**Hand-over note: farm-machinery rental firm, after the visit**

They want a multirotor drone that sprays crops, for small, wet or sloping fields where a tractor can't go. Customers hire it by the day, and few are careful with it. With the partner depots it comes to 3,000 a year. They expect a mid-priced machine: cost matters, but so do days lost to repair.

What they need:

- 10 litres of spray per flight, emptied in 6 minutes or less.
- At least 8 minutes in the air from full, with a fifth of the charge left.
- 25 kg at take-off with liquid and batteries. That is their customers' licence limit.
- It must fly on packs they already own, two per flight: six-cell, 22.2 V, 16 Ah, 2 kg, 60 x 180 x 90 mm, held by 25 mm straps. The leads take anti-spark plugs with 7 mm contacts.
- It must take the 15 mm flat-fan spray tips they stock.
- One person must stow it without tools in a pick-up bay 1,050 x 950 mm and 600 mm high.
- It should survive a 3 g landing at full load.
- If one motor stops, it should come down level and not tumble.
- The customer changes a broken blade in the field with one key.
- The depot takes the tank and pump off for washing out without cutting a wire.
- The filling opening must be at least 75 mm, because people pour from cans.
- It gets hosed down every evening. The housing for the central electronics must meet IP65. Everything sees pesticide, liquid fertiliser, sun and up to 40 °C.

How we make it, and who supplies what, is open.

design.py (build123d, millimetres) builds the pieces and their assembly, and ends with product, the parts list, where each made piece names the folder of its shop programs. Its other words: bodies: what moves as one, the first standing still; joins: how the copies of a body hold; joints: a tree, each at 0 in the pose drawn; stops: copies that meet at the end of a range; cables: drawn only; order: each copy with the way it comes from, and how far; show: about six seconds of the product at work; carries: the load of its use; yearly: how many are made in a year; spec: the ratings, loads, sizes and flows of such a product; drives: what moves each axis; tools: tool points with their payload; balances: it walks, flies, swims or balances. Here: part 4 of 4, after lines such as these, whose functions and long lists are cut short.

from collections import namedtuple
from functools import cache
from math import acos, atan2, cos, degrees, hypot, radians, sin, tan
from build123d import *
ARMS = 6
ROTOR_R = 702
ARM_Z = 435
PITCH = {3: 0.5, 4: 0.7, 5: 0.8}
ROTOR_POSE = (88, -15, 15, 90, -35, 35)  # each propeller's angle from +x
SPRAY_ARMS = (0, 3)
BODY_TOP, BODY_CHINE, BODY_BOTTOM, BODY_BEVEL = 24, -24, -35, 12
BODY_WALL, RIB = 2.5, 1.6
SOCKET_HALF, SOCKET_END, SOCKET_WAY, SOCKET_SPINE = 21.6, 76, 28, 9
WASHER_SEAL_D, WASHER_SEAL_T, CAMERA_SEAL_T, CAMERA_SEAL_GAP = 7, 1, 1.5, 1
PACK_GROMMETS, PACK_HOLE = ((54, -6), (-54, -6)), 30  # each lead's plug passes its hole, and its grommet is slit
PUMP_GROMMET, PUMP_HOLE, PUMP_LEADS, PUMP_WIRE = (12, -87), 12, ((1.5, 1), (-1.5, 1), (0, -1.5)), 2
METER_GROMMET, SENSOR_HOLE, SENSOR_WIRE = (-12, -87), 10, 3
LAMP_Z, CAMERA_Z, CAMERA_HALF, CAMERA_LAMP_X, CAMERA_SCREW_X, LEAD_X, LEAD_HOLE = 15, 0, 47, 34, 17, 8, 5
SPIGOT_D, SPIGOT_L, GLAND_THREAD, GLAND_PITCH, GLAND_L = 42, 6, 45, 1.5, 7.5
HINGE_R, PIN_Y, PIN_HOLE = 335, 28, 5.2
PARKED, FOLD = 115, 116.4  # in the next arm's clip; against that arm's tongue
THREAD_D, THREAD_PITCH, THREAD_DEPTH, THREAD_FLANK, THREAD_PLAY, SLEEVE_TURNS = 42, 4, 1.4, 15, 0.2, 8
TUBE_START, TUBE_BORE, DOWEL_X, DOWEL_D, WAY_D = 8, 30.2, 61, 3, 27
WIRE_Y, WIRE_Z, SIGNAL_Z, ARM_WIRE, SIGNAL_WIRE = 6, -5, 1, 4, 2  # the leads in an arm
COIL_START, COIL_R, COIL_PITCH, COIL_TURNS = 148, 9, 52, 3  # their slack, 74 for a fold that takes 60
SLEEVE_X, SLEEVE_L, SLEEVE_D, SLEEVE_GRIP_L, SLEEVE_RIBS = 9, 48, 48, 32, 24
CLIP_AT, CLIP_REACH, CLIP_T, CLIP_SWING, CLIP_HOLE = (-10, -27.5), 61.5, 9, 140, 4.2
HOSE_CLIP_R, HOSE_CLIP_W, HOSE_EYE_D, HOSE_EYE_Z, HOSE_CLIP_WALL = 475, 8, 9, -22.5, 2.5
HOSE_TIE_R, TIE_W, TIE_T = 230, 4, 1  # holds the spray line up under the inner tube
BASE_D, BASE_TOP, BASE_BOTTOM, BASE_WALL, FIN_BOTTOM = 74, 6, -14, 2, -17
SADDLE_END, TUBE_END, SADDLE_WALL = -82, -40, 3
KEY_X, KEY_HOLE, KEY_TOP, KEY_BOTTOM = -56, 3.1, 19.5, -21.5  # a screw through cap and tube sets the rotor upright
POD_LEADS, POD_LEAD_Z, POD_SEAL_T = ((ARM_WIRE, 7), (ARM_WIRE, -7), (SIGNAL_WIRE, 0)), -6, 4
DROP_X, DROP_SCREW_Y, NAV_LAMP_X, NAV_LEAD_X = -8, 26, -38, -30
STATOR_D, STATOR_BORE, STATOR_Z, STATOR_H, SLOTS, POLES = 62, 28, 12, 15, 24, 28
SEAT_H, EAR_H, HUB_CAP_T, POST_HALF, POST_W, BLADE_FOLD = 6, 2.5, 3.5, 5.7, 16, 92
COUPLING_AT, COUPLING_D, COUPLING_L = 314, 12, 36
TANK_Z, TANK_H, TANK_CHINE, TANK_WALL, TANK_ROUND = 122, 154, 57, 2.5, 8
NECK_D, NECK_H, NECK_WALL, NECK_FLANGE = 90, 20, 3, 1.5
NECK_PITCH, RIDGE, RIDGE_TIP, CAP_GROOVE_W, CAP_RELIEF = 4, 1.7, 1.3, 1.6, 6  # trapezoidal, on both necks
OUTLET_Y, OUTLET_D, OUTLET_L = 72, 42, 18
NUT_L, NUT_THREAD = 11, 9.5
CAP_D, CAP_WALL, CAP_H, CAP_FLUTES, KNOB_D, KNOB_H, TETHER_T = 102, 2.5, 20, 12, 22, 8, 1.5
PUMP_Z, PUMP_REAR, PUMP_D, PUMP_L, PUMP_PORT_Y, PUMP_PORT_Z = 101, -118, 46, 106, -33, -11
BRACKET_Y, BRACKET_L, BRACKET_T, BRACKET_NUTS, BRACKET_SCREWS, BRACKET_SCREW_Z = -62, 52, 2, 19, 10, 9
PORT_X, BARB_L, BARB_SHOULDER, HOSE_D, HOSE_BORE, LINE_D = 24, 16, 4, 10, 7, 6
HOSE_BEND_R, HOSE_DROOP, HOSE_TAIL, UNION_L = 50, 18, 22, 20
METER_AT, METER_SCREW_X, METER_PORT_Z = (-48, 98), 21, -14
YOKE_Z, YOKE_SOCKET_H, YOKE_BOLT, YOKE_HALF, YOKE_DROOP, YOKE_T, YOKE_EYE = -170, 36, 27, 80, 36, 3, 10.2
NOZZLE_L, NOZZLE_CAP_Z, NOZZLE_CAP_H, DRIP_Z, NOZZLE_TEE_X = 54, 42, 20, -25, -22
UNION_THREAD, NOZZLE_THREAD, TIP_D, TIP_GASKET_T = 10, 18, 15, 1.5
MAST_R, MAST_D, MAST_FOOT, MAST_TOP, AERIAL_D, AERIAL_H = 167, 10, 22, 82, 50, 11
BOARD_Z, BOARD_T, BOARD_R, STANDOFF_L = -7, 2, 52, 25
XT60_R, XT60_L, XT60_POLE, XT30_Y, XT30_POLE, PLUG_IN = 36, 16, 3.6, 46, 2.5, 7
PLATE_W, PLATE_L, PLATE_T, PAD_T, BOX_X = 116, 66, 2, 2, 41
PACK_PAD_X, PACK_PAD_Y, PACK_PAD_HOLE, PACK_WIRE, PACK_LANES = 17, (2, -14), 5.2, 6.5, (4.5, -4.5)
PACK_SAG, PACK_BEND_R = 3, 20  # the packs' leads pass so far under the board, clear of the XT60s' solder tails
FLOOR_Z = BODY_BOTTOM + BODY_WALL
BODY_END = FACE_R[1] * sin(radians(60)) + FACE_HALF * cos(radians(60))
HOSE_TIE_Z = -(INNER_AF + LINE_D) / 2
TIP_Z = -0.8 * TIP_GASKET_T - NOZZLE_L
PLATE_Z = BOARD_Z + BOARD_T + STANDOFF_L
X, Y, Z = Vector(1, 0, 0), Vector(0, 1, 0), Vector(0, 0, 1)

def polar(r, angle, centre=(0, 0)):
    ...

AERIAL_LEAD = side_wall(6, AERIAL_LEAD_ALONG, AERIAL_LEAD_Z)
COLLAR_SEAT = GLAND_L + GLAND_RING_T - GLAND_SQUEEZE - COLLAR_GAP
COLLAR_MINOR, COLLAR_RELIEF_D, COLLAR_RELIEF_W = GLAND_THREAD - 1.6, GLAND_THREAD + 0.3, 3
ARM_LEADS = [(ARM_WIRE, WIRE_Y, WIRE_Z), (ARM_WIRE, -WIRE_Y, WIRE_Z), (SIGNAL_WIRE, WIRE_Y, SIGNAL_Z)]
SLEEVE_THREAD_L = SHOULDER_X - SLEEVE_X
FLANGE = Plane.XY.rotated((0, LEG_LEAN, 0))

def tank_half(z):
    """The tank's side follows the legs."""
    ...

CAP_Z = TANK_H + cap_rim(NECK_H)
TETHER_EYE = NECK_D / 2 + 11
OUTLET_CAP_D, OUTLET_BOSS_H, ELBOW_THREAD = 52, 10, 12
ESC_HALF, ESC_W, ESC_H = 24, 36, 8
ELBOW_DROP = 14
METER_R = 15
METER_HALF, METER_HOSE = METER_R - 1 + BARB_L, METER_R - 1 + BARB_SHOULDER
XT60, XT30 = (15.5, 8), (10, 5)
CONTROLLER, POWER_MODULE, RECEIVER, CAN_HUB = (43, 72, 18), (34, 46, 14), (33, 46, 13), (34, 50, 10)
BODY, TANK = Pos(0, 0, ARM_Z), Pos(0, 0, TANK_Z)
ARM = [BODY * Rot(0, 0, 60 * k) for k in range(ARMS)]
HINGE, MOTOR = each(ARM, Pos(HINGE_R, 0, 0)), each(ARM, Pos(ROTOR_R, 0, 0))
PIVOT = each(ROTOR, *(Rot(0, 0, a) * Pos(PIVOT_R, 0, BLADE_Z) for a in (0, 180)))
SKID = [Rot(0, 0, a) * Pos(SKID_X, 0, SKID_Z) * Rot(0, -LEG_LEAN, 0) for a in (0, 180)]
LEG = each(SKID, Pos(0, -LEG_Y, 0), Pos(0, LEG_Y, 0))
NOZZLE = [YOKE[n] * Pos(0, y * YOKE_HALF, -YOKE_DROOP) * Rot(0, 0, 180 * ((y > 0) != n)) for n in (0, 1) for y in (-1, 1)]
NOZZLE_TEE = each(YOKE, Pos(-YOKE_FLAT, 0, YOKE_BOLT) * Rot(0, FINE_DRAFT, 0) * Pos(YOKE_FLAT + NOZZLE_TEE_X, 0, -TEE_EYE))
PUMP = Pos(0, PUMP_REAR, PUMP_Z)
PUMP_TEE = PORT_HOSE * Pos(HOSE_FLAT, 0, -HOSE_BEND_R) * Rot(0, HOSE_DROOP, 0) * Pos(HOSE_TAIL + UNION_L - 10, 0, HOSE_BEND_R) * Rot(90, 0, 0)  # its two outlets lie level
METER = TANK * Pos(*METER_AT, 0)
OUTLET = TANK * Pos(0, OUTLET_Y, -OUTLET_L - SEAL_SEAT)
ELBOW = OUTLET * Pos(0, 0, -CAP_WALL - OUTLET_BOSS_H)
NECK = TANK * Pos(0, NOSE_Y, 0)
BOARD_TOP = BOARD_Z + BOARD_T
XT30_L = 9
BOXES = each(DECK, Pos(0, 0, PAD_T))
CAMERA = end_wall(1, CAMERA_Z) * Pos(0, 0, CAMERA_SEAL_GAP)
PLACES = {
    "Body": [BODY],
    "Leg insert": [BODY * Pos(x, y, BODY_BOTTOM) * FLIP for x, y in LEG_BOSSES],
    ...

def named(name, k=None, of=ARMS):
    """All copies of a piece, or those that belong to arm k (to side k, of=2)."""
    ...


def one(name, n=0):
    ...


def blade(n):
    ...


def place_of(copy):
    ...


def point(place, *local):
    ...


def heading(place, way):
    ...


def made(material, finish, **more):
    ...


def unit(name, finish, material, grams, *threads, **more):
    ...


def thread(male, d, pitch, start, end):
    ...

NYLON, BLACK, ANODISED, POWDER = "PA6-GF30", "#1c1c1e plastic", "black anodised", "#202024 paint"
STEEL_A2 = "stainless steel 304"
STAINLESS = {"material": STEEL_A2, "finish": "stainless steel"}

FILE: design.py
MADE = {
    "Body": made(NYLON, BLACK),
    "Canopy": made("ASA", "white plastic"),
    "Canopy seal": made("foam", "black rubber"),
    "Power board": made("FR4", "black plastic"),
    "Controller plate": made("aluminium 5052-H32", ANODISED),
    "Damping pad": made("foam", "dark grey rubber"),
    "Camera seal": made("foam", "black rubber"),
    "Socket bung": made(NYLON, BLACK),
    "Mouth bung": made(NYLON, BLACK),
    "Tube bung": made("foam", "black rubber"),
    "Mast foot": made(NYLON, BLACK),
    "Foot cap": made(NYLON, BLACK),
    "Mast": made("aluminium 6061-T6", ANODISED),
    "Inner tube": made("aluminium 6063-T6", ANODISED),
    "Gland bush": made(NYLON, BLACK, threads=[thread(True, GLAND_THREAD, GLAND_PITCH, (0, 0, 0), (0, 0, GLAND_L))]),
    "Gland ring": made("rubber EPDM", "black rubber"),
    "Root collar": made(NYLON, BLACK, threads=[thread(False, GLAND_THREAD, GLAND_PITCH, (0, 0, 0), (0, 0, COLLAR_SEAT - COLLAR_RELIEF_W))]),
    "Inner hinge": made(NYLON, BLACK),
    "Outer hinge": made(NYLON, BLACK),
    "Lock sleeve": made(NYLON, BLACK),
    "Arm clip": made(NYLON, BLACK),
    "Outer tube": made("aluminium 6061-T6", ANODISED),
    "Hose clip": made("PA6", BLACK),
    "Pod grommet": made("rubber EPDM", "black rubber"),
    "Motor base": made("aluminium A380", POWDER),
    "Clamp cap": made("aluminium A380", POWDER),
    "Stator carrier": made("aluminium A380", "aluminium"),
    "Motor shaft": made("stainless steel 303", "stainless steel"),
    "Bell": made("aluminium A380", POWDER),
    "Hub seat": made("aluminium A380", POWDER),
    "Blade bush": made("stainless steel 303", "stainless steel"),
    "Hub cap": made("aluminium A380", POWDER),
    "Blade CW": made(NYLON, "#2c2c2e plastic"),
    "Blade CCW": made(NYLON, "#2c2c2e plastic"),
    "Leg socket": made(NYLON, BLACK),
    "Leg": made("aluminium 6061-T6", ANODISED),
    "Skid tee": made(NYLON, BLACK),
    "Skid": made("aluminium 6061-T6", ANODISED),
    "Skid sleeve": made("foam", "black rubber"),
    "Skid plug": made("rubber EPDM", "black rubber"),
    "Tank clamp": made("aluminium 6063-T6", ANODISED),
    "Tank": made("HDPE", "#f2f0ea plastic"),
    "Tank boss": made("HDPE", "#f2f0ea plastic"),
    "Filler neck": made("HDPE", "#f2f0ea plastic"),
    "Outlet neck": made("HDPE", "#f2f0ea plastic"),
    "Tether ring": made("rubber EPDM", "black rubber"),
    "Cap gasket": made("rubber EPDM", "black rubber"),
    "Filler cap": made("PP", BLACK),
    "Outlet cap": made("PP", BLACK),
    "Battery tray": made("aluminium 5052-H32", "aluminium"),
    "Tray keeper": made("aluminium 5052-H32", ANODISED),
    "Pump bracket": made("aluminium 6063-T6", ANODISED),
    "Drop mount": made(NYLON, BLACK),
    "Drop stem": made("aluminium 6061-T6", ANODISED),
    "Nozzle yoke": made(NYLON, BLACK),
}
# Screws that end in metal are set with threadlocker, save the blade bolts, which carry a locking patch; all nuts have nylon inserts.
STANDARD = {
    "INSERT M4x8": ["Leg insert"], "INSERT M3x6": ["Post insert"], "DIN6799 8": ["Snap ring"],
    "BEARING 6900": ["Bearing outer ring", "Bearing inner ring"],
    "ISO7380 M3x6": ["Plate screw"], "ISO7380 M3x8": ["Canopy screw", "Hinge screw"], "ISO7380 M4x10": ["Tank screw", "Meter screw"],
    "ISO7380 M4x12": ["Keeper screw"], "ISO7089 M4": ["Bracket washer"],
    "ISO4762 M3x8": ["Hub screw", "Pump screw"], "ISO4762 M3x10": ["Root bolt", "Pinch screw"], "ISO4762 M3x12": ["Camera screw", "Clamp screw", "Drop screw"],
    "ISO4762 M3x16": ["Foot screw", "Hose clip screw"], "ISO4762 M3x20": ["Carrier screw"], "ISO4762 M3x30": ["Cross bolt"], "ISO4762 M3x35": ["Yoke bolt"],
    "ISO4762 M3x40": ["Key screw"], "ISO4762 M4x10": ["Bracket screw"], "ISO4762 M4x12": ["Socket screw"], "ISO4762 M4x45": ["Clip bolt"],
    "ISO4762 M5x12": ["Blade bolt", "Fuse bolt"], "ISO4762 M5x50": ["Hinge bolt"],
    "ISO10511 M3": ["Camera nut", "Foot nut", "Cross nut", "Hose clip nut"], "ISO10511 M4": ["Clip nut"], "ISO7040 M5": ["Hinge nut", "Fuse nut"]}
MOTOR_NAME = "frameless outer-rotor motor 62 x 15, 24 slots 28 poles, 180 rpm/V, 44 V 2000 W"
PUMP_NAME = "diaphragm pump 5 L/min with a built-in 3 bar bypass valve, brushless motor 44 V 60 W, driver to 60 V"
PUMP_THREADS = [thread(False, 3, PITCH[3], (side * PORT_X, BRACKET_Y - PUMP_REAR + y, BRACKET_SCREW_Z), (side * (PORT_X - 7), BRACKET_Y - PUMP_REAR + y, BRACKET_SCREW_Z))
                for side in (1, -1) for y in (BRACKET_SCREWS, -BRACKET_SCREWS)]
BOUGHT = {
    "Stator": unit(f"wound stator of a {MOTOR_NAME}", "copper", "electrical steel M270-35A", 190),
    "Magnet ring": unit(f"magnet ring of a {MOTOR_NAME}", POWDER, "mild steel S235", 100),
    "Speed controller": unit("potted FOC speed controller 60 V 80 A, with three 3.5 mm sockets and a current limit", "#30343a plastic", "PBT-GF30", 45),
    "Arm lamp": unit("LED navigation lamp 5 V 0.5 W, self-adhesive", "#e4dcc0 plastic", "PC", 4),
    "Flight controller": unit("flight controller 5 V 3 W with 3 IMUs and 2 barometers", "#2a2c30 paint", "aluminium 6061-T6", 87),
    "Power module": unit("power module 60 V to 5 V 3 A and 12 V 2 A", "#2a2c30 paint", "aluminium 6061-T6", 41),
    "Receiver": unit("radio receiver 2.4 GHz 12 channels with telemetry and video link 5 V 1 W", "#3a3e48 plastic", "ABS", 18),
    "CAN hub": unit("CAN hub board 12 V 1 W, with a 5 V regulator", "#2a2c30 plastic", "ABS", 25),
    "Aerial": unit("GNSS antenna with compass 5 V 0.5 W", "#303034 plastic", "ABS", 35),
    "Status lamp": unit("LED status lamp 5 V 0.5 W, self-adhesive", "#b8b8b0 plastic", "PC", 6),
    "Camera": unit("forward camera with two LED lamps 12 V 5 W", BLACK, "ABS", 65),
    "Arm socket": unit("XT60PW board socket 60 A", "#f0b010 plastic", "PA6 V0", 4),
    "Arm plug": unit("XT60 cable plug 60 A", "#f0b010 plastic", "PA6 V0", 4),
    "Small socket": unit("XT30UPB board socket 30 A", "#f0b010 plastic", "PA6 V0", 1),
    "Small plug": unit("XT30U cable plug 30 A", "#f0b010 plastic", "PA6 V0", 1),
    "Arm fuse": unit("surface-mount fuse 60 A 75 V", "white plastic", "PBT-GF30", 1),
    "Main fuse": unit("slow bolt-down strip fuse 200 A 58 V, M5", "#d8d0b8 plastic", "PBT-GF30", 10),
    "Pack plug": unit("anti-spark battery plug with 7 mm contacts, 150 A, 300 A for 10 s", "#f08010 plastic", "PA6 V0", 22),
    "Phase pin": unit("gold-plated bullet contact pin 3.5 x 19, 60 A", "brass", "brass C360", 1.5),
    "Lead coupling": unit("sealed inline connector pair, 3 poles 5 A, IP67", BLACK, "PA6 V0", 7),
    "Coupling tie": unit("cable tie 4 x 150", BLACK, "PA6", 1),
    **dict.fromkeys(("Root washer", "Canopy washer", "Camera washer"), unit("nylon sealing washer 3 x 7 x 1", BLACK, "PA6", 0.05)),
    "Hinge plug": unit("rubber blanking plug 8", "black rubber", "rubber EPDM", 0.3),
    "Pod seal": unit("O-ring 66 x 1.5", "black rubber", "rubber EPDM", 0.5),
    "Bearing spacer": unit("spacer 10.2 x 13 x 16", "aluminium", "aluminium 6061-T6", 2.2),
    "Preload spring": unit("bearing wave spring washer 18 x 21.7 x 0.2, free height 2, 30 N at 1", "stainless steel", "stainless spring steel 301", 0.2),
    "Cable tie": unit("cable tie 4 x 150", BLACK, "PA6", 1),
    "Hose tie": unit("cable tie 4 x 200", BLACK, "PA6", 1),
    "Standoff": unit("hexagon standoff M3 x 25, male-female", "brass", "brass C360", 5,
                     thread(True, 3, PITCH[3], (0, 0, 0), (0, 0, -6)), thread(False, 3, PITCH[3], (0, 0, STANDOFF_L), (0, 0, STANDOFF_L - 7))),
    "Tube pin": unit("coiled spring pin ISO 8750 3 x 35", "stainless steel", "stainless spring steel 301", 1.3),
    "Wave washer": unit("wave spring washer 10.4 x 16 x 0.25, free height 1.4, 35 N at 1.1", "stainless steel", "stainless spring steel 301", 0.4),
    "Blade washer": unit("nylon shim washer 10.2 x 24 x 0.5", "white plastic", "PA6", 0.2),
    "Pack grommet": unit("slit rubber grommet 30 x 2.5 for two 6.5 mm leads", "black rubber", "rubber EPDM", 4.5),
    "Pump grommet": unit("slit rubber grommet 12 x 2.5 for three 2 mm leads", "black rubber", "rubber EPDM", 0.8),
    "Sensor grommet": unit("slit rubber grommet 3 x 10 x 2.5", "black rubber", "rubber EPDM", 0.6),
    "Breather": unit("self-adhesive oleophobic vent patch 19 x 12, 160 rayl, IP65", BLACK, "PET", 0.1),
    "Vent valve": unit("duckbill vent valve 4 mm", "dark grey rubber", "silicone", 0.2),
    "Hose clamp": unit("single-ear hose clamp 10.5 x 6", "stainless steel", STEEL_A2, 1.2),
    "Tip gasket": unit("nozzle gasket 6 x 15 x 1.5", "black rubber", "rubber EPDM", 0.3),
    "Phase grommet": unit("rubber grommet 3.2 x 6 x 2.5", "black rubber", "silicone", 0.1),
    "Tank nut": unit("blind tapered knurled insert M4, 7 x 11", "stainless steel", STEEL_A2, 2.4, thread(False, 4, PITCH[4], (0, 0, 0), (0, 0, -NUT_THREAD))),
    "Keeper spacer": unit("spacer 4.2 x 8 x 2.5", "stainless steel", STEEL_A2, 0.7),
    "Tray knob": unit("knurled shoulder thumb screw M4 x 8, shoulder 10", "stainless steel", STEEL_A2, 9, thread(True, 4, PITCH[4], (0, 0, 0), (0, 0, -8))),
    "Strainer": unit("thimble strainer 50 mesh with sealing flange", "dark grey rubber", "rubber EPDM", 3),
    "Outlet elbow": unit("push-in elbow 10 mm, M10 x 1 with thread sealant", BLACK, "PBT-GF30", 16, thread(True, 10, 1, (0, 0, 0), (0, 0, ELBOW_THREAD))),
    "Flowmeter": unit("turbine flowmeter 0.2 to 6 L/min 5 V", BLACK, "acetal (POM)", 35),
    "Pump": unit(PUMP_NAME, BLACK, "PA6-GF30", 320, *PUMP_THREADS),
    "Pump rotor": unit(PUMP_NAME, "steel", "mild steel S235", 68),
    "Port hose": unit("polyurethane hose 10 x 7", "#c8c0b0 plastic", "TPU", 2),
    "Pump tee": unit("push-in tee 6-10-6 mm", BLACK, "PBT-GF30", 14),
    "Nozzle tee": unit("push-in tee 6 mm with mounting eye", BLACK, "PBT-GF30", 11),
    "Nozzle union": unit("push-in union 6 mm, M10 x 1 with thread sealant", "#3c4cb0 plastic", "PBT-GF30", 7, thread(True, 10, 1, (0, 0, 0), (0, 0, -YOKE_T - UNION_THREAD))),
    "Nozzle body": unit("nozzle body with diaphragm drip valve 0.7 bar", BLACK, "PP", 22,
                        thread(False, 10, 1, (0, 0, 0), (0, 0, -UNION_THREAD - 1.5)), thread(True, NOZZLE_THREAD, 1.5, (0, 0, -NOZZLE_CAP_Z), (0, 0, -NOZZLE_L))),
    "Nozzle cap": unit("nozzle cap M18 x 1.5", "#10a060 plastic", "PP", 6, thread(False, NOZZLE_THREAD, 1.5, (0, 0, 0), (0, 0, NOZZLE_CAP_Z + TIP_Z - 0.5))),
    "Fan tip": unit("flat fan tip 110-015, 0.5 L/min at 2 bar", "#10a060 plastic", "acetal (POM)", 1),
}
pieces = {
    **{name: {"folder": name.lower().replace(" ", "_"), **entry} for name, entry in MADE.items()},
    **{name: {"bought": standard, **(STAINLESS if standard.startswith(("ISO", "DIN")) else {})} for standard, names in STANDARD.items() for name in names},
    **BOUGHT}

# ---- What moves as one
ARM_PIECES = ("Outer hinge", "Outer tube", "Tube pin", "Motor base", "Clamp cap", "Clamp screw", "Speed controller", "Arm lamp", "Stator carrier", "Phase grommet",
              "Carrier screw", "Stator", "Bearing outer ring", "Key screw", "Pod grommet", "Pod seal", "Phase pin", "Preload spring")
ROTOR_PIECES = ("Bearing inner ring", "Bearing spacer", "Motor shaft", "Snap ring", "Bell", "Magnet ring", "Hub seat", "Hub screw", "Blade bush", "Wave washer", "Blade washer",
                "Hub cap", "Blade bolt")
DROP_PIECES = ("Hose clip", "Hose clip screw", "Hose clip nut", "Drop mount", "Drop screw", "Drop stem", "Nozzle yoke", "Yoke bolt", "Nozzle tee", "Nozzle body", "Nozzle union",
               "Tip gasket", "Fan tip", "Nozzle cap")
LEG_BOLTS = 3 * len(LEG)
bodies = {"frame": ["Body-1"], "pump rotor": ["Pump rotor-1"], "filler cap": ["Filler cap-1", "Cap gasket-1", "Vent valve-1"],
          "outlet cap": ["Outlet cap-1", "Strainer-1", "Outlet elbow-1"]}
for k in range(ARMS):
    bodies[f"arm {k + 1}"] = [copy for name in ARM_PIECES for copy in named(name, k)]
    bodies[f"sleeve {k + 1}"] = named("Lock sleeve", k)
    bodies[f"clip {k + 1}"] = named("Arm clip", k)
    bodies[f"rotor {k + 1}"] = [copy for name in ROTOR_PIECES for copy in named(name, k)]
    for n, letter in enumerate("ab"):
        bodies[f"blade {k + 1}{letter}"] = [blade(2 * k + n)]
for n, k in enumerate(SPRAY_ARMS):
    bodies[f"arm {k + 1}"] += [*(copy for name in DROP_PIECES for copy in named(name, n, 2)),
                               one("Cross bolt", LEG_BOLTS + n), one("Cross nut", LEG_BOLTS + n), one("Cross nut", LEG_BOLTS + 2 + n)]


def pairs(name, other, how):
    """Joins each copy of a piece to its share of the other's copies."""
    a, b = named(name), named(other)
    return [[copy, b[n * len(b) // len(a)], how] for n, copy in enumerate(a)]


joins = [
    *pairs("Leg insert", "Body", "press"), *pairs("Post insert", "Body", "press"),  # knurled, and melted in
    *pairs("Pack grommet", "Body", "snap"), *pairs("Pump grommet", "Body", "snap"), *pairs("Sensor grommet", "Body", "snap"), *pairs("Breather", "Body", "glue"),
    *pairs("Socket bung", "Body", "glue"), *pairs("Mouth bung", "Body", "glue"), *pairs("Tube bung", "Inner tube", "press"),
    *pairs("Canopy seal", "Canopy", "glue"), *pairs("Camera seal", "Camera", "glue"), *pairs("Status lamp", "Body", "glue"),
    *pairs("Arm socket", "Power board", "solder"), *pairs("Small socket", "Power board", "solder"), *pairs("Arm fuse", "Power board", "solder"),
    *pairs("Arm plug", "Arm socket", "press"), *pairs("Small plug", "Small socket", "press"),  # plugged in, and held by their sprung pins
    *([one("Damping pad", n), under, "glue"] for n, under in enumerate(["Controller plate-1"] * 3 + ["Body-1"])),
    *([one("Damping pad", n), one(box), "glue"] for n, box in enumerate(("Flight controller", "Power module", "Receiver", "CAN hub"))),
    ["Mast-1", "Mast foot-1", "glue"], ["Aerial-1", "Mast-1", "glue"],
    *pairs("Gland bush", "Body", "glue"), *pairs("Hinge plug", "Inner hinge", "press"), *pairs("Pod grommet", "Motor base", "press"),
    *pairs("Outer tube", "Outer hinge", "glue"), *pairs("Tube pin", "Outer tube", "press"),
    *([one("Hose clip", n), one("Outer tube", k), "clamp"] for n, k in enumerate(SPRAY_ARMS)),
    *([one("Hose tie", n), one("Inner tube", k), "tie"] for n, k in enumerate(SPRAY_ARMS)),
    *pairs("Clamp cap", "Outer tube", "clamp"), *pairs("Speed controller", "Motor base", "glue"), *pairs("Arm lamp", "Motor base", "glue"),
    *pairs("Phase grommet", "Stator carrier", "snap"), *pairs("Stator", "Stator carrier", "glue"), *pairs("Phase pin", "Stator", "solder"),
    *pairs("Bearing outer ring", "Stator carrier", "glue")[::2], *pairs("Bearing inner ring", "Motor shaft", "press"),
    *pairs("Motor shaft", "Bell", "press"), *pairs("Magnet ring", "Bell", "glue"), *pairs("Snap ring", "Motor shaft", "snap"), *pairs("Blade bush", "Hub seat", "press"),
    *pairs("Skid sleeve", "Skid", "press"), *pairs("Skid plug", "Skid", "press"), *pairs("Tank clamp", "Leg", "clamp"),
    *pairs("Cable tie", "Pack plug", "tie"), ["Cable tie-1", "Leg-1", "tie"], ["Cable tie-2", "Leg-4", "tie"],
    *pairs("Coupling tie", "Lead coupling", "tie"), ["Coupling tie-1", "Leg-1", "tie"], ["Coupling tie-2", "Leg-4", "tie"],
    *pairs("Tank boss", "Tank", "weld"), ["Filler neck-1", "Tank-1", "weld"], ["Outlet neck-1", "Tank-1", "weld"],
    *([nut, seat, "press"] for nut, seat in zip(named("Tank nut"), [*named("Tank boss"), *["Tank-1"] * len(PLACES["Tank nut"])])),  # knurled, and melted in
    ["Cap gasket-1", "Filler cap-1", "press"], ["Vent valve-1", "Filler cap-1", "press"], ["Tether ring-1", "Filler neck-1", "snap"],
    ["Strainer-1", "Outlet cap-1", "press"], ["Port hose-1", "Pump-1", "press"], ["Hose clamp-1", "Port hose-1", "crimp"],
    ["Pump tee-1", "Port hose-1", "press"]]  # held by the fitting's toothed ring

# ---- Joints
UP = [0, 0, 1]
UNSCREWED = 360 * SLEEVE_TURNS


def across(k):
    """Turns a propeller square to its arm."""
    return {f"rotor {k % ARMS + 1}": (60 * k + 90 - ROTOR_POSE[k % ARMS]) % 360}


def stowed(k):
    """An arm ready to fold: blades laid back along it, sleeve run off the tongue."""
    n = k % ARMS + 1
    return {**across(k), f"blade {n}a": 90, f"blade {n}b": -90, f"lock {n}": UNSCREWED}


joints, stops, drives = [], [], []
for k in range(ARMS):
    n = k + 1
    joints += [
        {"name": f"fold {n}", "type": "hinge", "on": "frame", "moves": f"arm {n}", "at": point(HINGE[k], 0, PIN_Y, 0), "axis": UP, "range": [0, FOLD],
         "after": {**stowed(k), **stowed(k + 1), **across(k + 2), f"fold {n % ARMS + 1}": 90}},
        {"name": f"lock {n}", "type": "screw", "on": f"arm {n}", "moves": f"sleeve {n}", "at": point(HINGE[k], SLEEVE_X, 0, 0), "axis": heading(HINGE[k], X),
         "pitch": THREAD_PITCH, "range": [0, UNSCREWED]},
        {"name": f"clip {n}", "type": "hinge", "on": "frame", "moves": f"clip {n}", "at": point(HINGE[k], *CLIP_AT, 0), "axis": UP, "range": [0, CLIP_SWING],
         "holds_by": [one("Arm clip", k), one("Inner hinge", k)]},
        {"name": f"rotor {n}", "type": "hinge", "on": f"arm {n}", "moves": f"rotor {n}", "at": point(MOTOR[k], 0, 0, STATOR_Z), "axis": UP}]
    stops += [{"joint": f"fold {n}", "at": 0, "between": [one("Outer hinge", k), one("Inner hinge", k)]},
              {"joint": f"fold {n}", "at": FOLD, "between": [one("Motor base", k), one("Inner hinge", n % ARMS)]}]
    drives.append({"joint": f"rotor {n}", "by": [one("Stator", k), one("Magnet ring", k)], "rated": 1.5, "peak": 3, "speed": 36000, "brake": False})
    for b, letter in enumerate("ab"):
        joints.append({"name": f"blade {n}{letter}", "type": "hinge", "on": f"rotor {n}", "moves": f"blade {n}{letter}", "at": point(PIVOT[2 * k + b], 0, 0, 0), "axis": UP,
                       "range": [-BLADE_FOLD, BLADE_FOLD], "holds_by": [one("Blade washer", 4 * k + 2 * b + 1), blade(2 * k + b)]})
joints += [
    {"name": "pump", "type": "hinge", "on": "frame", "moves": "pump rotor", "at": point(PUMP, 0, 20, 0), "axis": [0, 1, 0]},
    {"name": "filler cap", "type": "screw", "on": "frame", "moves": "filler cap", "at": point(NECK, 0, 0, CAP_Z), "axis": UP, "pitch": NECK_PITCH, "range": [0, 1440], "comes_out": True},
    {"name": "outlet cap", "type": "screw", "on": "frame", "moves": "outlet cap", "at": point(OUTLET, 0, 0, 0), "axis": [0, 0, -1], "pitch": NECK_PITCH, "range": [0, 1440],
     "comes_out": True}]
drives.append({"joint": "pump", "by": ["Pump-1", "Pump rotor-1"], "rated": 0.15, "peak": 0.4, "speed": 21000, "brake": False})


# ---- Order of assembly
def put(copies, way=Z, travel=30, **more):
    """Steps for these copies, each coming from that way of its own; those from one side go in together."""
    sides = {}
    for copy in named(copies) if isinstance(copies, str) else copies:
        sides.setdefault(tuple(round(v, 4) + 0.0 for v in heading(place_of(copy), way)), []).append(copy)
    return [{"put": batch, "from": list(side), "travel": travel, **more} for side, batch in sides.items()]


def start(*copies):
    return [{"put": list(copies)}]


def group(name, steps, way, travel, **more):
    return [{"group": name, "steps": steps}, {"put": [f"@{name}"], "from": list(way), "travel": travel, **more}]


def sleeve_on(k):
    """Down the outer tube, then screwed home."""
    moves = [[round(v * length, 2) for v in heading(HINGE[k], X)] for length in (SLEEVE_THREAD_L + 1, 290)]
    return {"put": named("Lock sleeve", k), "path": moves, "lead": THREAD_PITCH, "at": point(HINGE[k], 0, 0, 0)}


def inner_arm(k):
    steps = [*start(one("Inner tube", k)), *put(named("Inner hinge", k), X, 60), *put(named("Hinge screw", k), travel=12), *put(named("Hinge plug", k), travel=6),
             *put(named("Root collar", k), -Z, 110), *put(named("Gland ring", k), -Z, 110), *put(named("Tube bung", k), -Z, 10)]
    return group(f"inner arm {k + 1}", steps, heading(ARM[k], X), 100)


def outer_arm(k):
    steps = [*start(one("Outer hinge", k)), *put(named("Outer tube", k), X, 70), *put(named("Tube pin", k), travel=40)]
    return group(f"outer arm {k + 1}", steps, heading(ARM[k], X), 50)


def rotor_unit(k):
    """The bell is bonded and balanced first. An anvil backs the lower inner ring while the shaft is pressed in, and the spacer backs the upper one."""
    lower, upper = ([one(ring, 2 * k + n) for ring in ("Bearing outer ring", "Bearing inner ring")] for n in (0, 1))
    bell = [*start(one("Bell", k)), *put(named("Motor shaft", k), travel=45), *put(named("Magnet ring", k), -Z, 40)]
    stator = [*start(one("Stator", k)), *put(named("Phase pin", k), -Z, 8)]
    base = [*start(one("Motor base", k)), *put(named("Speed controller", k)), *put(named("Pod grommet", k), -Z, 50), *put(named("Arm lamp", k), -Z, 10)]
    steps = [*start(one("Stator carrier", k)), *put(lower, -Z, 10), *put(named("Bearing spacer", k)), *put(named("Preload spring", k), travel=10), *put(upper, travel=10),
             *put(named("Phase grommet", k), -Z, 8), *put(named("Pod seal", k), -Z, 6), *group(f"stator {k + 1}", stator, UP, 45),
             *group(f"bell {k + 1}", bell, UP, 40), *put(named("Snap ring", k), -X, 45), *group(f"base {k + 1}", base, [0, 0, -1], 30), *put(named("Carrier screw", k))]
    return group(f"rotor unit {k + 1}", steps, heading(ARM[k], X), 50)


def propeller(k):
    """Built on the bench, and screwed on the bell as one."""
    washers = named("Blade washer", k)
    steps = [*start(one("Hub seat", k)), *put(named("Blade bush", k), -Z, 20), *put(named("Wave washer", k)), *put(washers[::2]), *put([blade(2 * k), blade(2 * k + 1)]),
             *put(washers[1::2]), *put(named("Hub cap", k)), *put(named("Blade bolt", k))]
    return group(f"propeller {k + 1}", steps, UP, 20)


def landing_gear(n):
    tees = [{"put": [tee], "from": heading(place_of(tee), Y * side), "travel": 200} for tee, side in zip(named("Skid tee", n, 2), (-1, 1))]
    steps = [*start(one("Skid", n)), *tees, *put(named("Leg", n, 2), travel=40), *put(named("Tank clamp", n, 2), travel=210),
             *put(named("Skid sleeve", n, 2), travel=145), *put(named("Skid plug", n, 2), travel=15)]
    return group(f"landing gear {n + 1}", steps, heading(SKID[n], -Z), 45)


pump_unit = [*start("Pump-1", "Pump rotor-1"), *put("Pump bracket", X, 10), *put("Pump screw", travel=12),
             *group("hose", [*start("Port hose-1"), *put(["Hose clamp-1"], -X, 12)], [1, 0, 0], 20), *put("Pump tee", X, 15)]
cap_unit = [*start("Filler cap-1"), *put("Vent valve", -Z, 35), *put("Cap gasket", -Z)]
tank_unit = [
    *start("Tank-1"), *put("Filler neck", travel=10), *put("Outlet neck", travel=10), *put("Tank boss", travel=15), *put("Tank nut", travel=15),
    *put("Keeper spacer"), *put("Tray keeper"), *put("Keeper screw"), {"put": ["Battery tray-1"], "path": [[0, -28, 0], [0, 0, 40]]}, *put("Tray knob"), *put("Tether ring"),
    *group("cap", cap_unit, UP, 20, lead=NECK_PITCH, at=point(NECK, 0, 0, 0)), *group("outlet", [*start("Outlet cap-1"), *put("Strainer")], [0, 0, -1], 27, lead=NECK_PITCH, at=point(OUTLET, 0, 0, 0)),
    *put("Outlet elbow", -Z, 16), *put("Flowmeter", -Z), *put("Meter screw"),
    *group("pump", pump_unit, [0, 0, -1], 40), *put("Bracket washer"), *put("Bracket screw"), *put(named("Hose clamp")[1:], X, 14)]
board_unit = [*start("Power board-1"), *put("Arm socket", Y, 10), *put("Small socket", travel=10), *put("Arm fuse", travel=10),
              *put("Main fuse", travel=10), *put("Fuse bolt", travel=15), *put("Fuse nut", travel=10)]
order = [
    *start("Body-1"), *put("Leg insert", travel=12), *put("Post insert", travel=12), *put("Socket bung", -Z, 20), *put("Mouth bung", -Z, 20), *put("Gland bush", travel=10),
    *put("Leg socket", FLANGE.z_dir * -1, 20), *put("Socket screw", travel=20),
    *landing_gear(0), *landing_gear(1), *put(named("Cross bolt")[:LEG_BOLTS], travel=35), *put(named("Cross nut")[:LEG_BOLTS], travel=8), *put("Pinch screw", travel=12),
    *put("Breather", travel=60), *group("board", board_unit, UP, 50), *put("Standoff", travel=40),
    *(step for k in range(ARMS) for step in inner_arm(k)), *put("Root washer", travel=15), *put("Root bolt", travel=25),
    *(step for k in range(ARMS) for step in outer_arm(k)), *put("Hinge bolt", travel=55), *put("Hinge nut", travel=12), *map(sleeve_on, range(ARMS)),
    *put("Arm clip", Y, 20), *put("Clip bolt", travel=50), *put("Clip nut", travel=10), *put("Hose clip", X, 200), *put("Hose clip screw"), *put("Hose clip nut", travel=10),
    *(step for k in range(ARMS) for step in rotor_unit(k)), *put("Clamp cap", travel=40), *put("Key screw", travel=45), *put("Clamp screw", travel=15),
    *put("Arm plug", travel=8), *put("Small plug", travel=10),
    *group("tank", tank_unit, [0, 0, -1], 320), *put("Tank screw", travel=15),
    *put("Pack grommet", -Z, 10), *put("Pump grommet", -Z, 10), *put("Sensor grommet", -Z, 10),
    *put("Pack plug", Y, 20), *put("Lead coupling", X, 20), {"put": [*named("Cable tie"), *named("Coupling tie")], "in_place": "tied"},
    *put("Drop mount", -Z, 10), *put("Drop screw", travel=15), *put("Drop stem", -Z), *put("Nozzle yoke", -Z, 40), *put("Nozzle tee", -X, 10),
    *put(named("Cross bolt")[LEG_BOLTS:], travel=35), *put("Yoke bolt", travel=40), *put(named("Cross nut")[LEG_BOLTS:], travel=8),
    *put("Nozzle body", -Z, 10), *put("Nozzle union", travel=18), *put("Tip gasket", -Z, 10), *put("Fan tip", -Z, 10), *put("Nozzle cap", -Z),
    {"put": named("Hose tie"), "in_place": "tied"},
    *put("Controller plate"), *put("Plate screw"), *put("Damping pad"), *put("Flight controller"), *put("Power module"), *put("Receiver"), *put("CAN hub"),
    *put("Status lamp"), *group("camera", [*start("Camera-1"), *put("Camera seal", -Z, 10)], heading(CAMERA, Z), 30),
    *put("Camera washer", travel=35), *put("Camera screw", travel=45), *put("Camera nut", travel=5),
    *put("Mast foot"), *put("Foot cap"), *put("Foot screw"), *put("Foot nut", travel=10), *put("Mast"), *put("Aerial"),
    *group("canopy", [*start("Canopy-1"), *put("Canopy seal", -Z, 10)], UP, 30), *put("Canopy washer"), *put("Canopy screw"),
    *(step for k in range(ARMS) for step in propeller(k)), *put("Hub screw")]


# ---- Cables and hoses
def run(d, finish, *stretches):
    """A cable through stretches of (body, frame, [(point, direction), ...])."""
    return {"d": d, "finish": finish, "through": [[body, point(frame, *at), heading(frame, way)] for body, frame, spots in stretches for at, way in spots]}


RED, DARK, GREY, YELLOW, HOSE = "#c0281e rubber", "black rubber", "#8a8a8a rubber", "#d8b820 rubber", "#b4b8b4 plastic"
WORLD, PORT_Z = Location(), PLATE_Z + PLATE_T + PAD_T
ESC_Z = BASE_BOTTOM + BASE_WALL + ESC_H / 2


def through_arm(k, lead):
    """From the bung to the speed controller; the three leads lie coiled in the inner tube, and pay out as the arm folds."""
    _, y, z = ARM_LEADS[lead]
    angles = [(-60, 180, 60)[lead] + 90 * n for n in range(4 * COIL_TURNS + 1)]
    coil = [((COIL_START + n * COIL_PITCH / 4, *polar(COIL_R, a)), (COIL_PITCH, *polar(radians(360) * COIL_R, a + 90))) for n, a in enumerate(angles)]
    near = [((SOCKET_END + 1, y, z), X), ((COIL_START - 22, y, z), X), *coil, ((HINGE_R - 8, y, z), X)]
    pod = (POD_LEADS[lead][1], POD_LEAD_Z)
    far = [((HINGE_R + 30, y, z), X), ((HINGE_R + DOWEL_X + 10, y, z), X), ((ROTOR_R + KEY_X - 2, y, z), X),
           ((ROTOR_R + TUBE_END - POD_SEAL_T, *pod), X), ((ROTOR_R - ESC_HALF, *pod), X)]
    return [("frame", ARM[k], near), (f"arm {k + 1}", ARM[k], far)]


def signal_lead(k):
    side, x = (1 if k < 3 else -1), (15, 7, -7, -15, -7, 7)[k]
    head = [((x, side * (CONTROLLER[1] / 2 - 3), PORT_Z + CONTROLLER[2] / 2), Y * side)]
    if k in SPRAY_ARMS:
        way = [((40, 47, 27), (1, -0.3, -0.6)), ((58, 26, 9), (0.3, -1, -0.4))]
    else:
        head.append(((x * 1.8, side * 49, 22), (0.2 * x / 7, 0.25 * side, -1)))
        way = []
    return run(SIGNAL_WIRE, GREY, ("frame", BODY, head), ("frame", ARM[k], way), *through_arm(k, 2))


def through_floor(x, y):
    return [((x, y, FLOOR_Z + 1.5), -Z), ((x, y, BODY_BOTTOM - 1.5), -Z)]


def pack_lead(side, pole):
    gx, gy = PACK_GROMMETS[0]
    y, lane, z = PACK_PAD_Y[pole], gy + PACK_LANES[pole], BOARD_Z - PACK_WIRE / 2
    inside = [((side * PACK_PAD_X, y, z), (side, (lane - y) / 9, -PACK_SAG / 9)), ((side * (gx - PACK_BEND_R), lane, z - PACK_SAG), X * side), ((side * gx, lane, z - PACK_SAG - PACK_BEND_R), -Z),
              ((side * (gx + PACK_BEND_R), lane, BODY_BOTTOM - 19), X * side), ((side * 108, -25 - 8 * pole, BODY_BOTTOM - 20), (side, -0.7, -0.2))]
    return run(PACK_WIRE, (RED, DARK)[pole if side > 0 else 1 - pole], ("frame", BODY, inside), ("frame", PLACES["Pack plug"][side < 0], [((-side * (6, -6)[pole], 0, 0), Z)]))


def spray_line(n):
    """From beside the tank, through the tie on the inner tube, under the hinge, through the hose clip and down to the nozzle tee."""
    k, branch = SPRAY_ARMS[n], Vector(-1, 0, 1).normalized()
    climb = [((tank_half(TANK_CHINE) + 6, 0, TANK_Z + TANK_CHINE + 8 - ARM_Z), Z), ((164, 0, -150), Z), ((190, 0, -58), (1, 0, 2)), ((HOSE_TIE_R, 0, HOSE_TIE_Z), X), ((HINGE_R - 25, 0, -31), X)]
    along = [((HINGE_R + 70, 0, -31), X), ((HOSE_CLIP_R, 0, HOSE_EYE_Z), X), ((590, 0, -27), X), ((642, 0, -85), (0.1, 0, -1))]
    return [("frame", ARM[k], climb), (f"arm {k + 1}", ARM[k], along), (f"arm {k + 1}", NOZZLE_TEE[n], [(tuple(branch * UNION_L), -branch), (tuple(branch * (UNION_L - 9)), -branch)])]


def box_port(n, size, x, side, into=False):
    return "frame", BOXES[n], [((x, side * (size[1] / 2 - 3), size[2] / 2), Y * side * (-1 if into else 1))]


# Rail 44.4 V, 50.4 V charged: two 6S 16 Ah packs, which come with their straps and ride on the tray; the power board joins them in series. All on this rail is rated 60 V or more, save the main fuse at 58 V, and the board has a surge clamp.
# It carries 77 A in hover, 120 A in a climb, and 270 A for 10 s with all six rotors at their limit: 8 AWG silicone leads, plugs of 150 A and 300 A for 10 s.
# The plugs are the isolator. A slow 200 A fuse on the board opens both packs, and each arm has its own of 60 A; the controller watches the packs' voltage and lands when it is low.
# Rails 5 V 3 A and 12 V 2 A: the power module, fed from the board's front XT30 through a 3 A fuse.
# Rotor motors, limited to 45 A each: an 80 A controller in each base; 12 AWG pair from its XT60, throttle lead from the flight controller, three phase pins, lamp lead.
# Pump, 1.5 A: its own driver; pair from the rear XT30 through a 5 A fuse, speed lead from the flight controller; all three part at the coupling on the right rear leg.
# Flowmeter (coupling on the left rear leg) and antenna: one sheathed lead each to the flight controller (5 V); receiver: three wires to it, and two whip aerials that end free under the canopy.
# Camera (12 V) and status lamp (5 V): from the CAN hub, which the power module feeds and a CAN lead joins to the flight controller. The camera's video goes to the receiver.
# Stop: the radio's stick command takes the throttle pulses from all six controllers; there are no brakes, encoders or contactor.
cables = []
for k in range(ARMS):
    arm = f"arm {k + 1}"
    for lead, (side, colour) in enumerate(((1, RED), (-1, DARK))):
        plug = [((XT60_R + XT60_L + 9, side * XT60_POLE, BOARD_TOP + XT60[1] / 2), X)]
        cables.append(run(ARM_WIRE, colour, ("frame", ARM[k], plug), *through_arm(k, lead)))
    cables.append(signal_lead(k))
    cables.append(run(1.2, GREY, (arm, MOTOR[k], [((-ESC_HALF, 0, ESC_Z - 1.5), -X), ((NAV_LEAD_X, 0, BASE_BOTTOM), -Z), ((NAV_LEAD_X, 0, FIN_BOTTOM - 0.5), -Z)])))
cables += [pack_lead(side, pole) for side in (1, -1) for pole in (0, 1)]
PLUG_TOP = BOARD_TOP + XT30_L + 6


def coupling_end(n, side, dx=0, dy=0):
    return "frame", PLACES["Lead coupling"][n], [((dx, dy, side * COUPLING_L / 2), -Z)]


def to_coupling(dx, dy):
    x, y = PUMP_GROMMET[0] + dx, PUMP_GROMMET[1] + dy
    return [("frame", BODY, [((x, y, 8), -Z), *through_floor(x, y), ((60 + dx, y + 2 + dy, -62), (1, 0.1, -0.3))]), coupling_end(0, 1, dx, dy)]


def to_pump(dx, dy):
    leg = [((-4 + dx, -42 + dy, 262), (0, -1, -1)), ((-8 + dx, -66 + dy, 215), -Z), ((-30 + dx, -68 + dy, 165), (-1, 0, -0.7))]
    return [coupling_end(0, -1, dx, dy), ("frame", LEG[0], leg), ("frame", PUMP, [((60, 4 + dy, 30 + dx), (-1, 0, -0.5)), ((18, 5 + dy, 25 + dx), -X)])]

cables += [run(PUMP_WIRE, colour, *to_pump(*lane)) for colour, lane in zip((RED, DARK, GREY), PUMP_LEADS)]
for x, colour, lane in zip((XT30_POLE, -XT30_POLE), (RED, DARK), PUMP_LEADS):
    cables += [
        run(PUMP_WIRE, colour, ("frame", BODY, [((x, -XT30_Y, PLUG_TOP), Z), ((x + 5, -68, 31), -Y)]), *to_coupling(*lane)),
        run(2, colour, ("frame", BODY, [((x, XT30_Y, PLUG_TOP), Z), ((x - 20, 54, 22), (-1, 0, 0.4))]), box_port(1, POWER_MODULE, x, 1, True))]
cables += [
    run(PUMP_WIRE, GREY, box_port(0, CONTROLLER, 2, -1), ("frame", BODY, [((8, -68, 35), -Y)]), *to_coupling(*PUMP_LEADS[2])),
    run(SENSOR_WIRE, DARK, box_port(0, CONTROLLER, -2, -1), ("frame", BODY, [((-8, -68, 34), -Y), ((*METER_GROMMET, 8), -Z), *through_floor(*METER_GROMMET), ((-60, -40, -60), (-1, 0.6, -0.4))]),
        coupling_end(1, 1)),
    run(SENSOR_WIRE, DARK, coupling_end(1, -1), ("frame", WORLD, [((-148, -22, 250), (-0.4, 0.4, -1)), ((-166, 14, 180), (0, 0.3, -1)), ((-104, 78, 120), (1, 0.6, -0.4))]),
        ("frame", METER, [((-METER_R, 0, -12), X)])),
    *(run(1.4, colour, box_port(n, size, side * lane, -1), ("frame", BODY, [((side * 28, -48 - lane, PORT_Z + 11), X * -side)]), box_port(0, CONTROLLER, side * (11 - lane), -1, True))
      for n, size, side in ((1, POWER_MODULE, -1), (2, RECEIVER, 1)) for lane, colour in ((-1.5, RED), (0, YELLOW), (1.5, DARK))),
    run(3, DARK, box_port(1, POWER_MODULE, -8, -1), ("frame", BODY, [((-50, -95, PORT_Z + 5), -Y)]), box_port(3, CAN_HUB, 4, 1, True)),
    run(3, DARK, box_port(0, CONTROLLER, -16, -1), ("frame", BODY, [((-20, -70, PORT_Z + 9), (-0.3, -1, 0)), ((-42, -108, PORT_Z + 10), -Y)]), box_port(3, CAN_HUB, -3, 1, True)),
    run(2, GREY, box_port(2, RECEIVER, 0, 1), ("frame", BODY, [((BOX_X - 4, 70, 33), (-0.2, 1, 0)), ((10, 136, 31), (-0.4, 1, 0)), ((LEAD_X - 2.6, 151, 15), (0, 0.1, -1)),
                                                               ((LEAD_X - 2.6, BODY_END - 3, CAMERA_Z), Y), ((LEAD_X - 2.6, BODY_END + CAMERA_SEAL_GAP, CAMERA_Z), Y)])),
    run(2.5, DARK, box_port(3, CAN_HUB, -6, -1), ("frame", BODY, [((34, -133, 29), -Y), ((19, -146, 27), (-1, -0.2, -0.6)), ((LEAD_X / 2, -BODY_END + 3, LAMP_Z), -Y), ((LEAD_X / 2, -BODY_END, LAMP_Z), -Y)])),
    run(3, DARK, box_port(3, CAN_HUB, 8, -1), ("frame", BODY, [((66, -60, 29), Y), ((66, 40, 29), Y), ((15, 138, 30), (-0.4, 1, 0)), ((LEAD_X, 151, 14), (0, 0.1, -1)),
                                                               ((LEAD_X, BODY_END - 3, CAMERA_Z), Y), ((LEAD_X, BODY_END + CAMERA_SEAL_GAP, CAMERA_Z), Y)])),
    run(SENSOR_WIRE, DARK, box_port(0, CONTROLLER, -11, 1), ("frame", BODY, [((-45, 60, 33), -X), ((-106, 58, 28), (-1, 0.2, 0))]),
        ("frame", BODY * AERIAL_LEAD.location, [((0, 0, BODY_WALL + 1.5), -Z), ((0, 0, -1.5), -Z)]),
        ("frame", BODY, [((-158, 50, 20), (-0.3, -1, 0.3)), ((-MAST_R, 12, 55), Z), ((-MAST_R, 12, MAST_TOP - 4), Z)])),
    *(run(1.5, DARK, box_port(2, RECEIVER, x, 1), ("frame", BODY, [((BOX_X + x, 60, PORT_Z + 5), Y), ((BOX_X + 5 * x, 100, PORT_Z + 3), (x, 8, 0))])) for x in (6, -6)),
    # The cap's tether, whose loop turns freely on the stud
    run(4, DARK, ("filler cap", NECK, [((0, 4, CAP_Z + CAP_H + KNOB_H + 3), Y), ((0, 40, CAP_Z + CAP_H + 10), Y)]), ("frame", NECK, [((0, TETHER_EYE + 2, TANK_H + 14), -Z), ((0, TETHER_EYE, TANK_H + NECK_FLANGE), -Z)]))]

# The liquid: outlet, flowmeter, pump (10 x 7 hose, clamped behind each barb), tee, one line to each side arm, tee, two nozzles.
cables += [
    run(HOSE_D, HOSE, ("outlet cap", ELBOW, [((0, UNION_L - 9, -ELBOW_DROP), Y), ((0, UNION_L + 40, -ELBOW_DROP), Y), ((METER_AT[0] / 2, UNION_L + 70, 0), (-1, 0, 0.55))]),
        ("frame", METER, [((0, METER_HALF + 6, METER_PORT_Z), -Y), ((0, METER_HOSE, METER_PORT_Z), -Y)])),
    run(HOSE_D, HOSE, ("frame", METER, [((0, -METER_HOSE, METER_PORT_Z), -Y), ((0, -METER_HALF, METER_PORT_Z), -Y)]),
        ("frame", WORLD, [((-74, PUMP_PORT_Y + 34, PUMP_Z + PUMP_PORT_Z + 2), -Y), *(((-PORT_X - x, PUMP_PORT_Y, PUMP_Z + PUMP_PORT_Z), X) for x in (BARB_L, BARB_SHOULDER))])),
    run(LINE_D, HOSE, ("frame", PUMP_TEE, [((0, 0, UNION_L - 9), Z), ((0, 0, UNION_L), Z)]), ("frame", WORLD, [((113, -89, 103), (1, 0, 1))]), *spray_line(0)),
    run(LINE_D, HOSE, ("frame", PUMP_TEE, [((0, 0, 9 - UNION_L), -Z), ((0, 0, -UNION_L), -Z)]),
        ("frame", WORLD, [((52, 23, 77), -X), ((-74, 16, 76), -X), ((-142, 6, 134), (-0.5, -0.1, 1))]), *spray_line(1))]
for n, k in enumerate(SPRAY_ARMS):
    for m, side in enumerate((-1, 1)):
        arm = f"arm {k + 1}"
        cables.append(run(LINE_D, HOSE, (arm, NOZZLE_TEE[n], [((0, side * (UNION_L - 9), 0), Y * side), ((0, side * UNION_L, 0), Y * side), ((8, side * 52, 2), (0.5, side, 0))]),
                          (arm, NOZZLE[2 * n + m], [((0, 0, YOKE_T + 15), -Z), ((0, 0, YOKE_T + 6), -Z)])))

flows = [
    {"of": "water", "bar": 0.1, "in": point(TANK, 0, OUTLET_Y, 30), "out": point(ELBOW, 0, UNION_L - 2, -ELBOW_DROP), "bore": 3},
    {"of": "water", "bar": 3, "in": point(PUMP, 2 - PORT_X - BARB_L, PUMP_PORT_Y - PUMP_REAR, PUMP_PORT_Z), "out": point(PUMP_TEE, 0, 0, UNION_L - 2), "bore": 3},
    {"of": "water", "bar": 3, "in": point(NOZZLE[0], 0, 0, YOKE_T + 13), "out": point(NOZZLE[0], 0, 0, -NOZZLE_L - 10), "bore": 1}]

SPIN = {joint: angle + 1080 * (1 if k % 2 else -1) for k in range(ARMS) for joint, angle in across(k).items()}
STOW = {joint: value for k in range(ARMS) for joint, value in stowed(k).items() if joint not in SPIN}
FOLDED = {f"fold {k + 1}": PARKED for k in range(ARMS)}
product = {
    "name": "Six-rotor 10 litre spraying drone",
    "yearly": 3000,
    "pieces": pieces,
    "bodies": bodies,
    "joins": joins,
    "joints": joints,
    "stops": stops,
    "drives": drives,
    "cables": cables,
    "order": order,
    "balances": True,
    "tools": [{"on": "Tank-1", "at": point(TANK, 0, 0, TANK_H / 2), "payload_kg": 10}],
    "show": [{"move": {**SPIN, "pump": 1080}, "seconds": 3, "steady": True}, {"move": STOW, "seconds": 1}, {"move": FOLDED, "seconds": 1.5}, {"move": dict.fromkeys(FOLDED, 0), "seconds": 1}],
    "carries": [{"on": ["Tank-1"], "newtons": 140}],  # 10 litres and two packs
    "spec": {
        "grams": 11722,  # frame with tank 5950, six rotor units of 712, spray gear 1000, avionics 500
        "size": [1495, None, None], "volts": 44.4, "ip": 65,  # the body only
        "loads": [{"on": "Stator carrier-1", "newtons": 93, "way": UP}], "flows": flows},
}
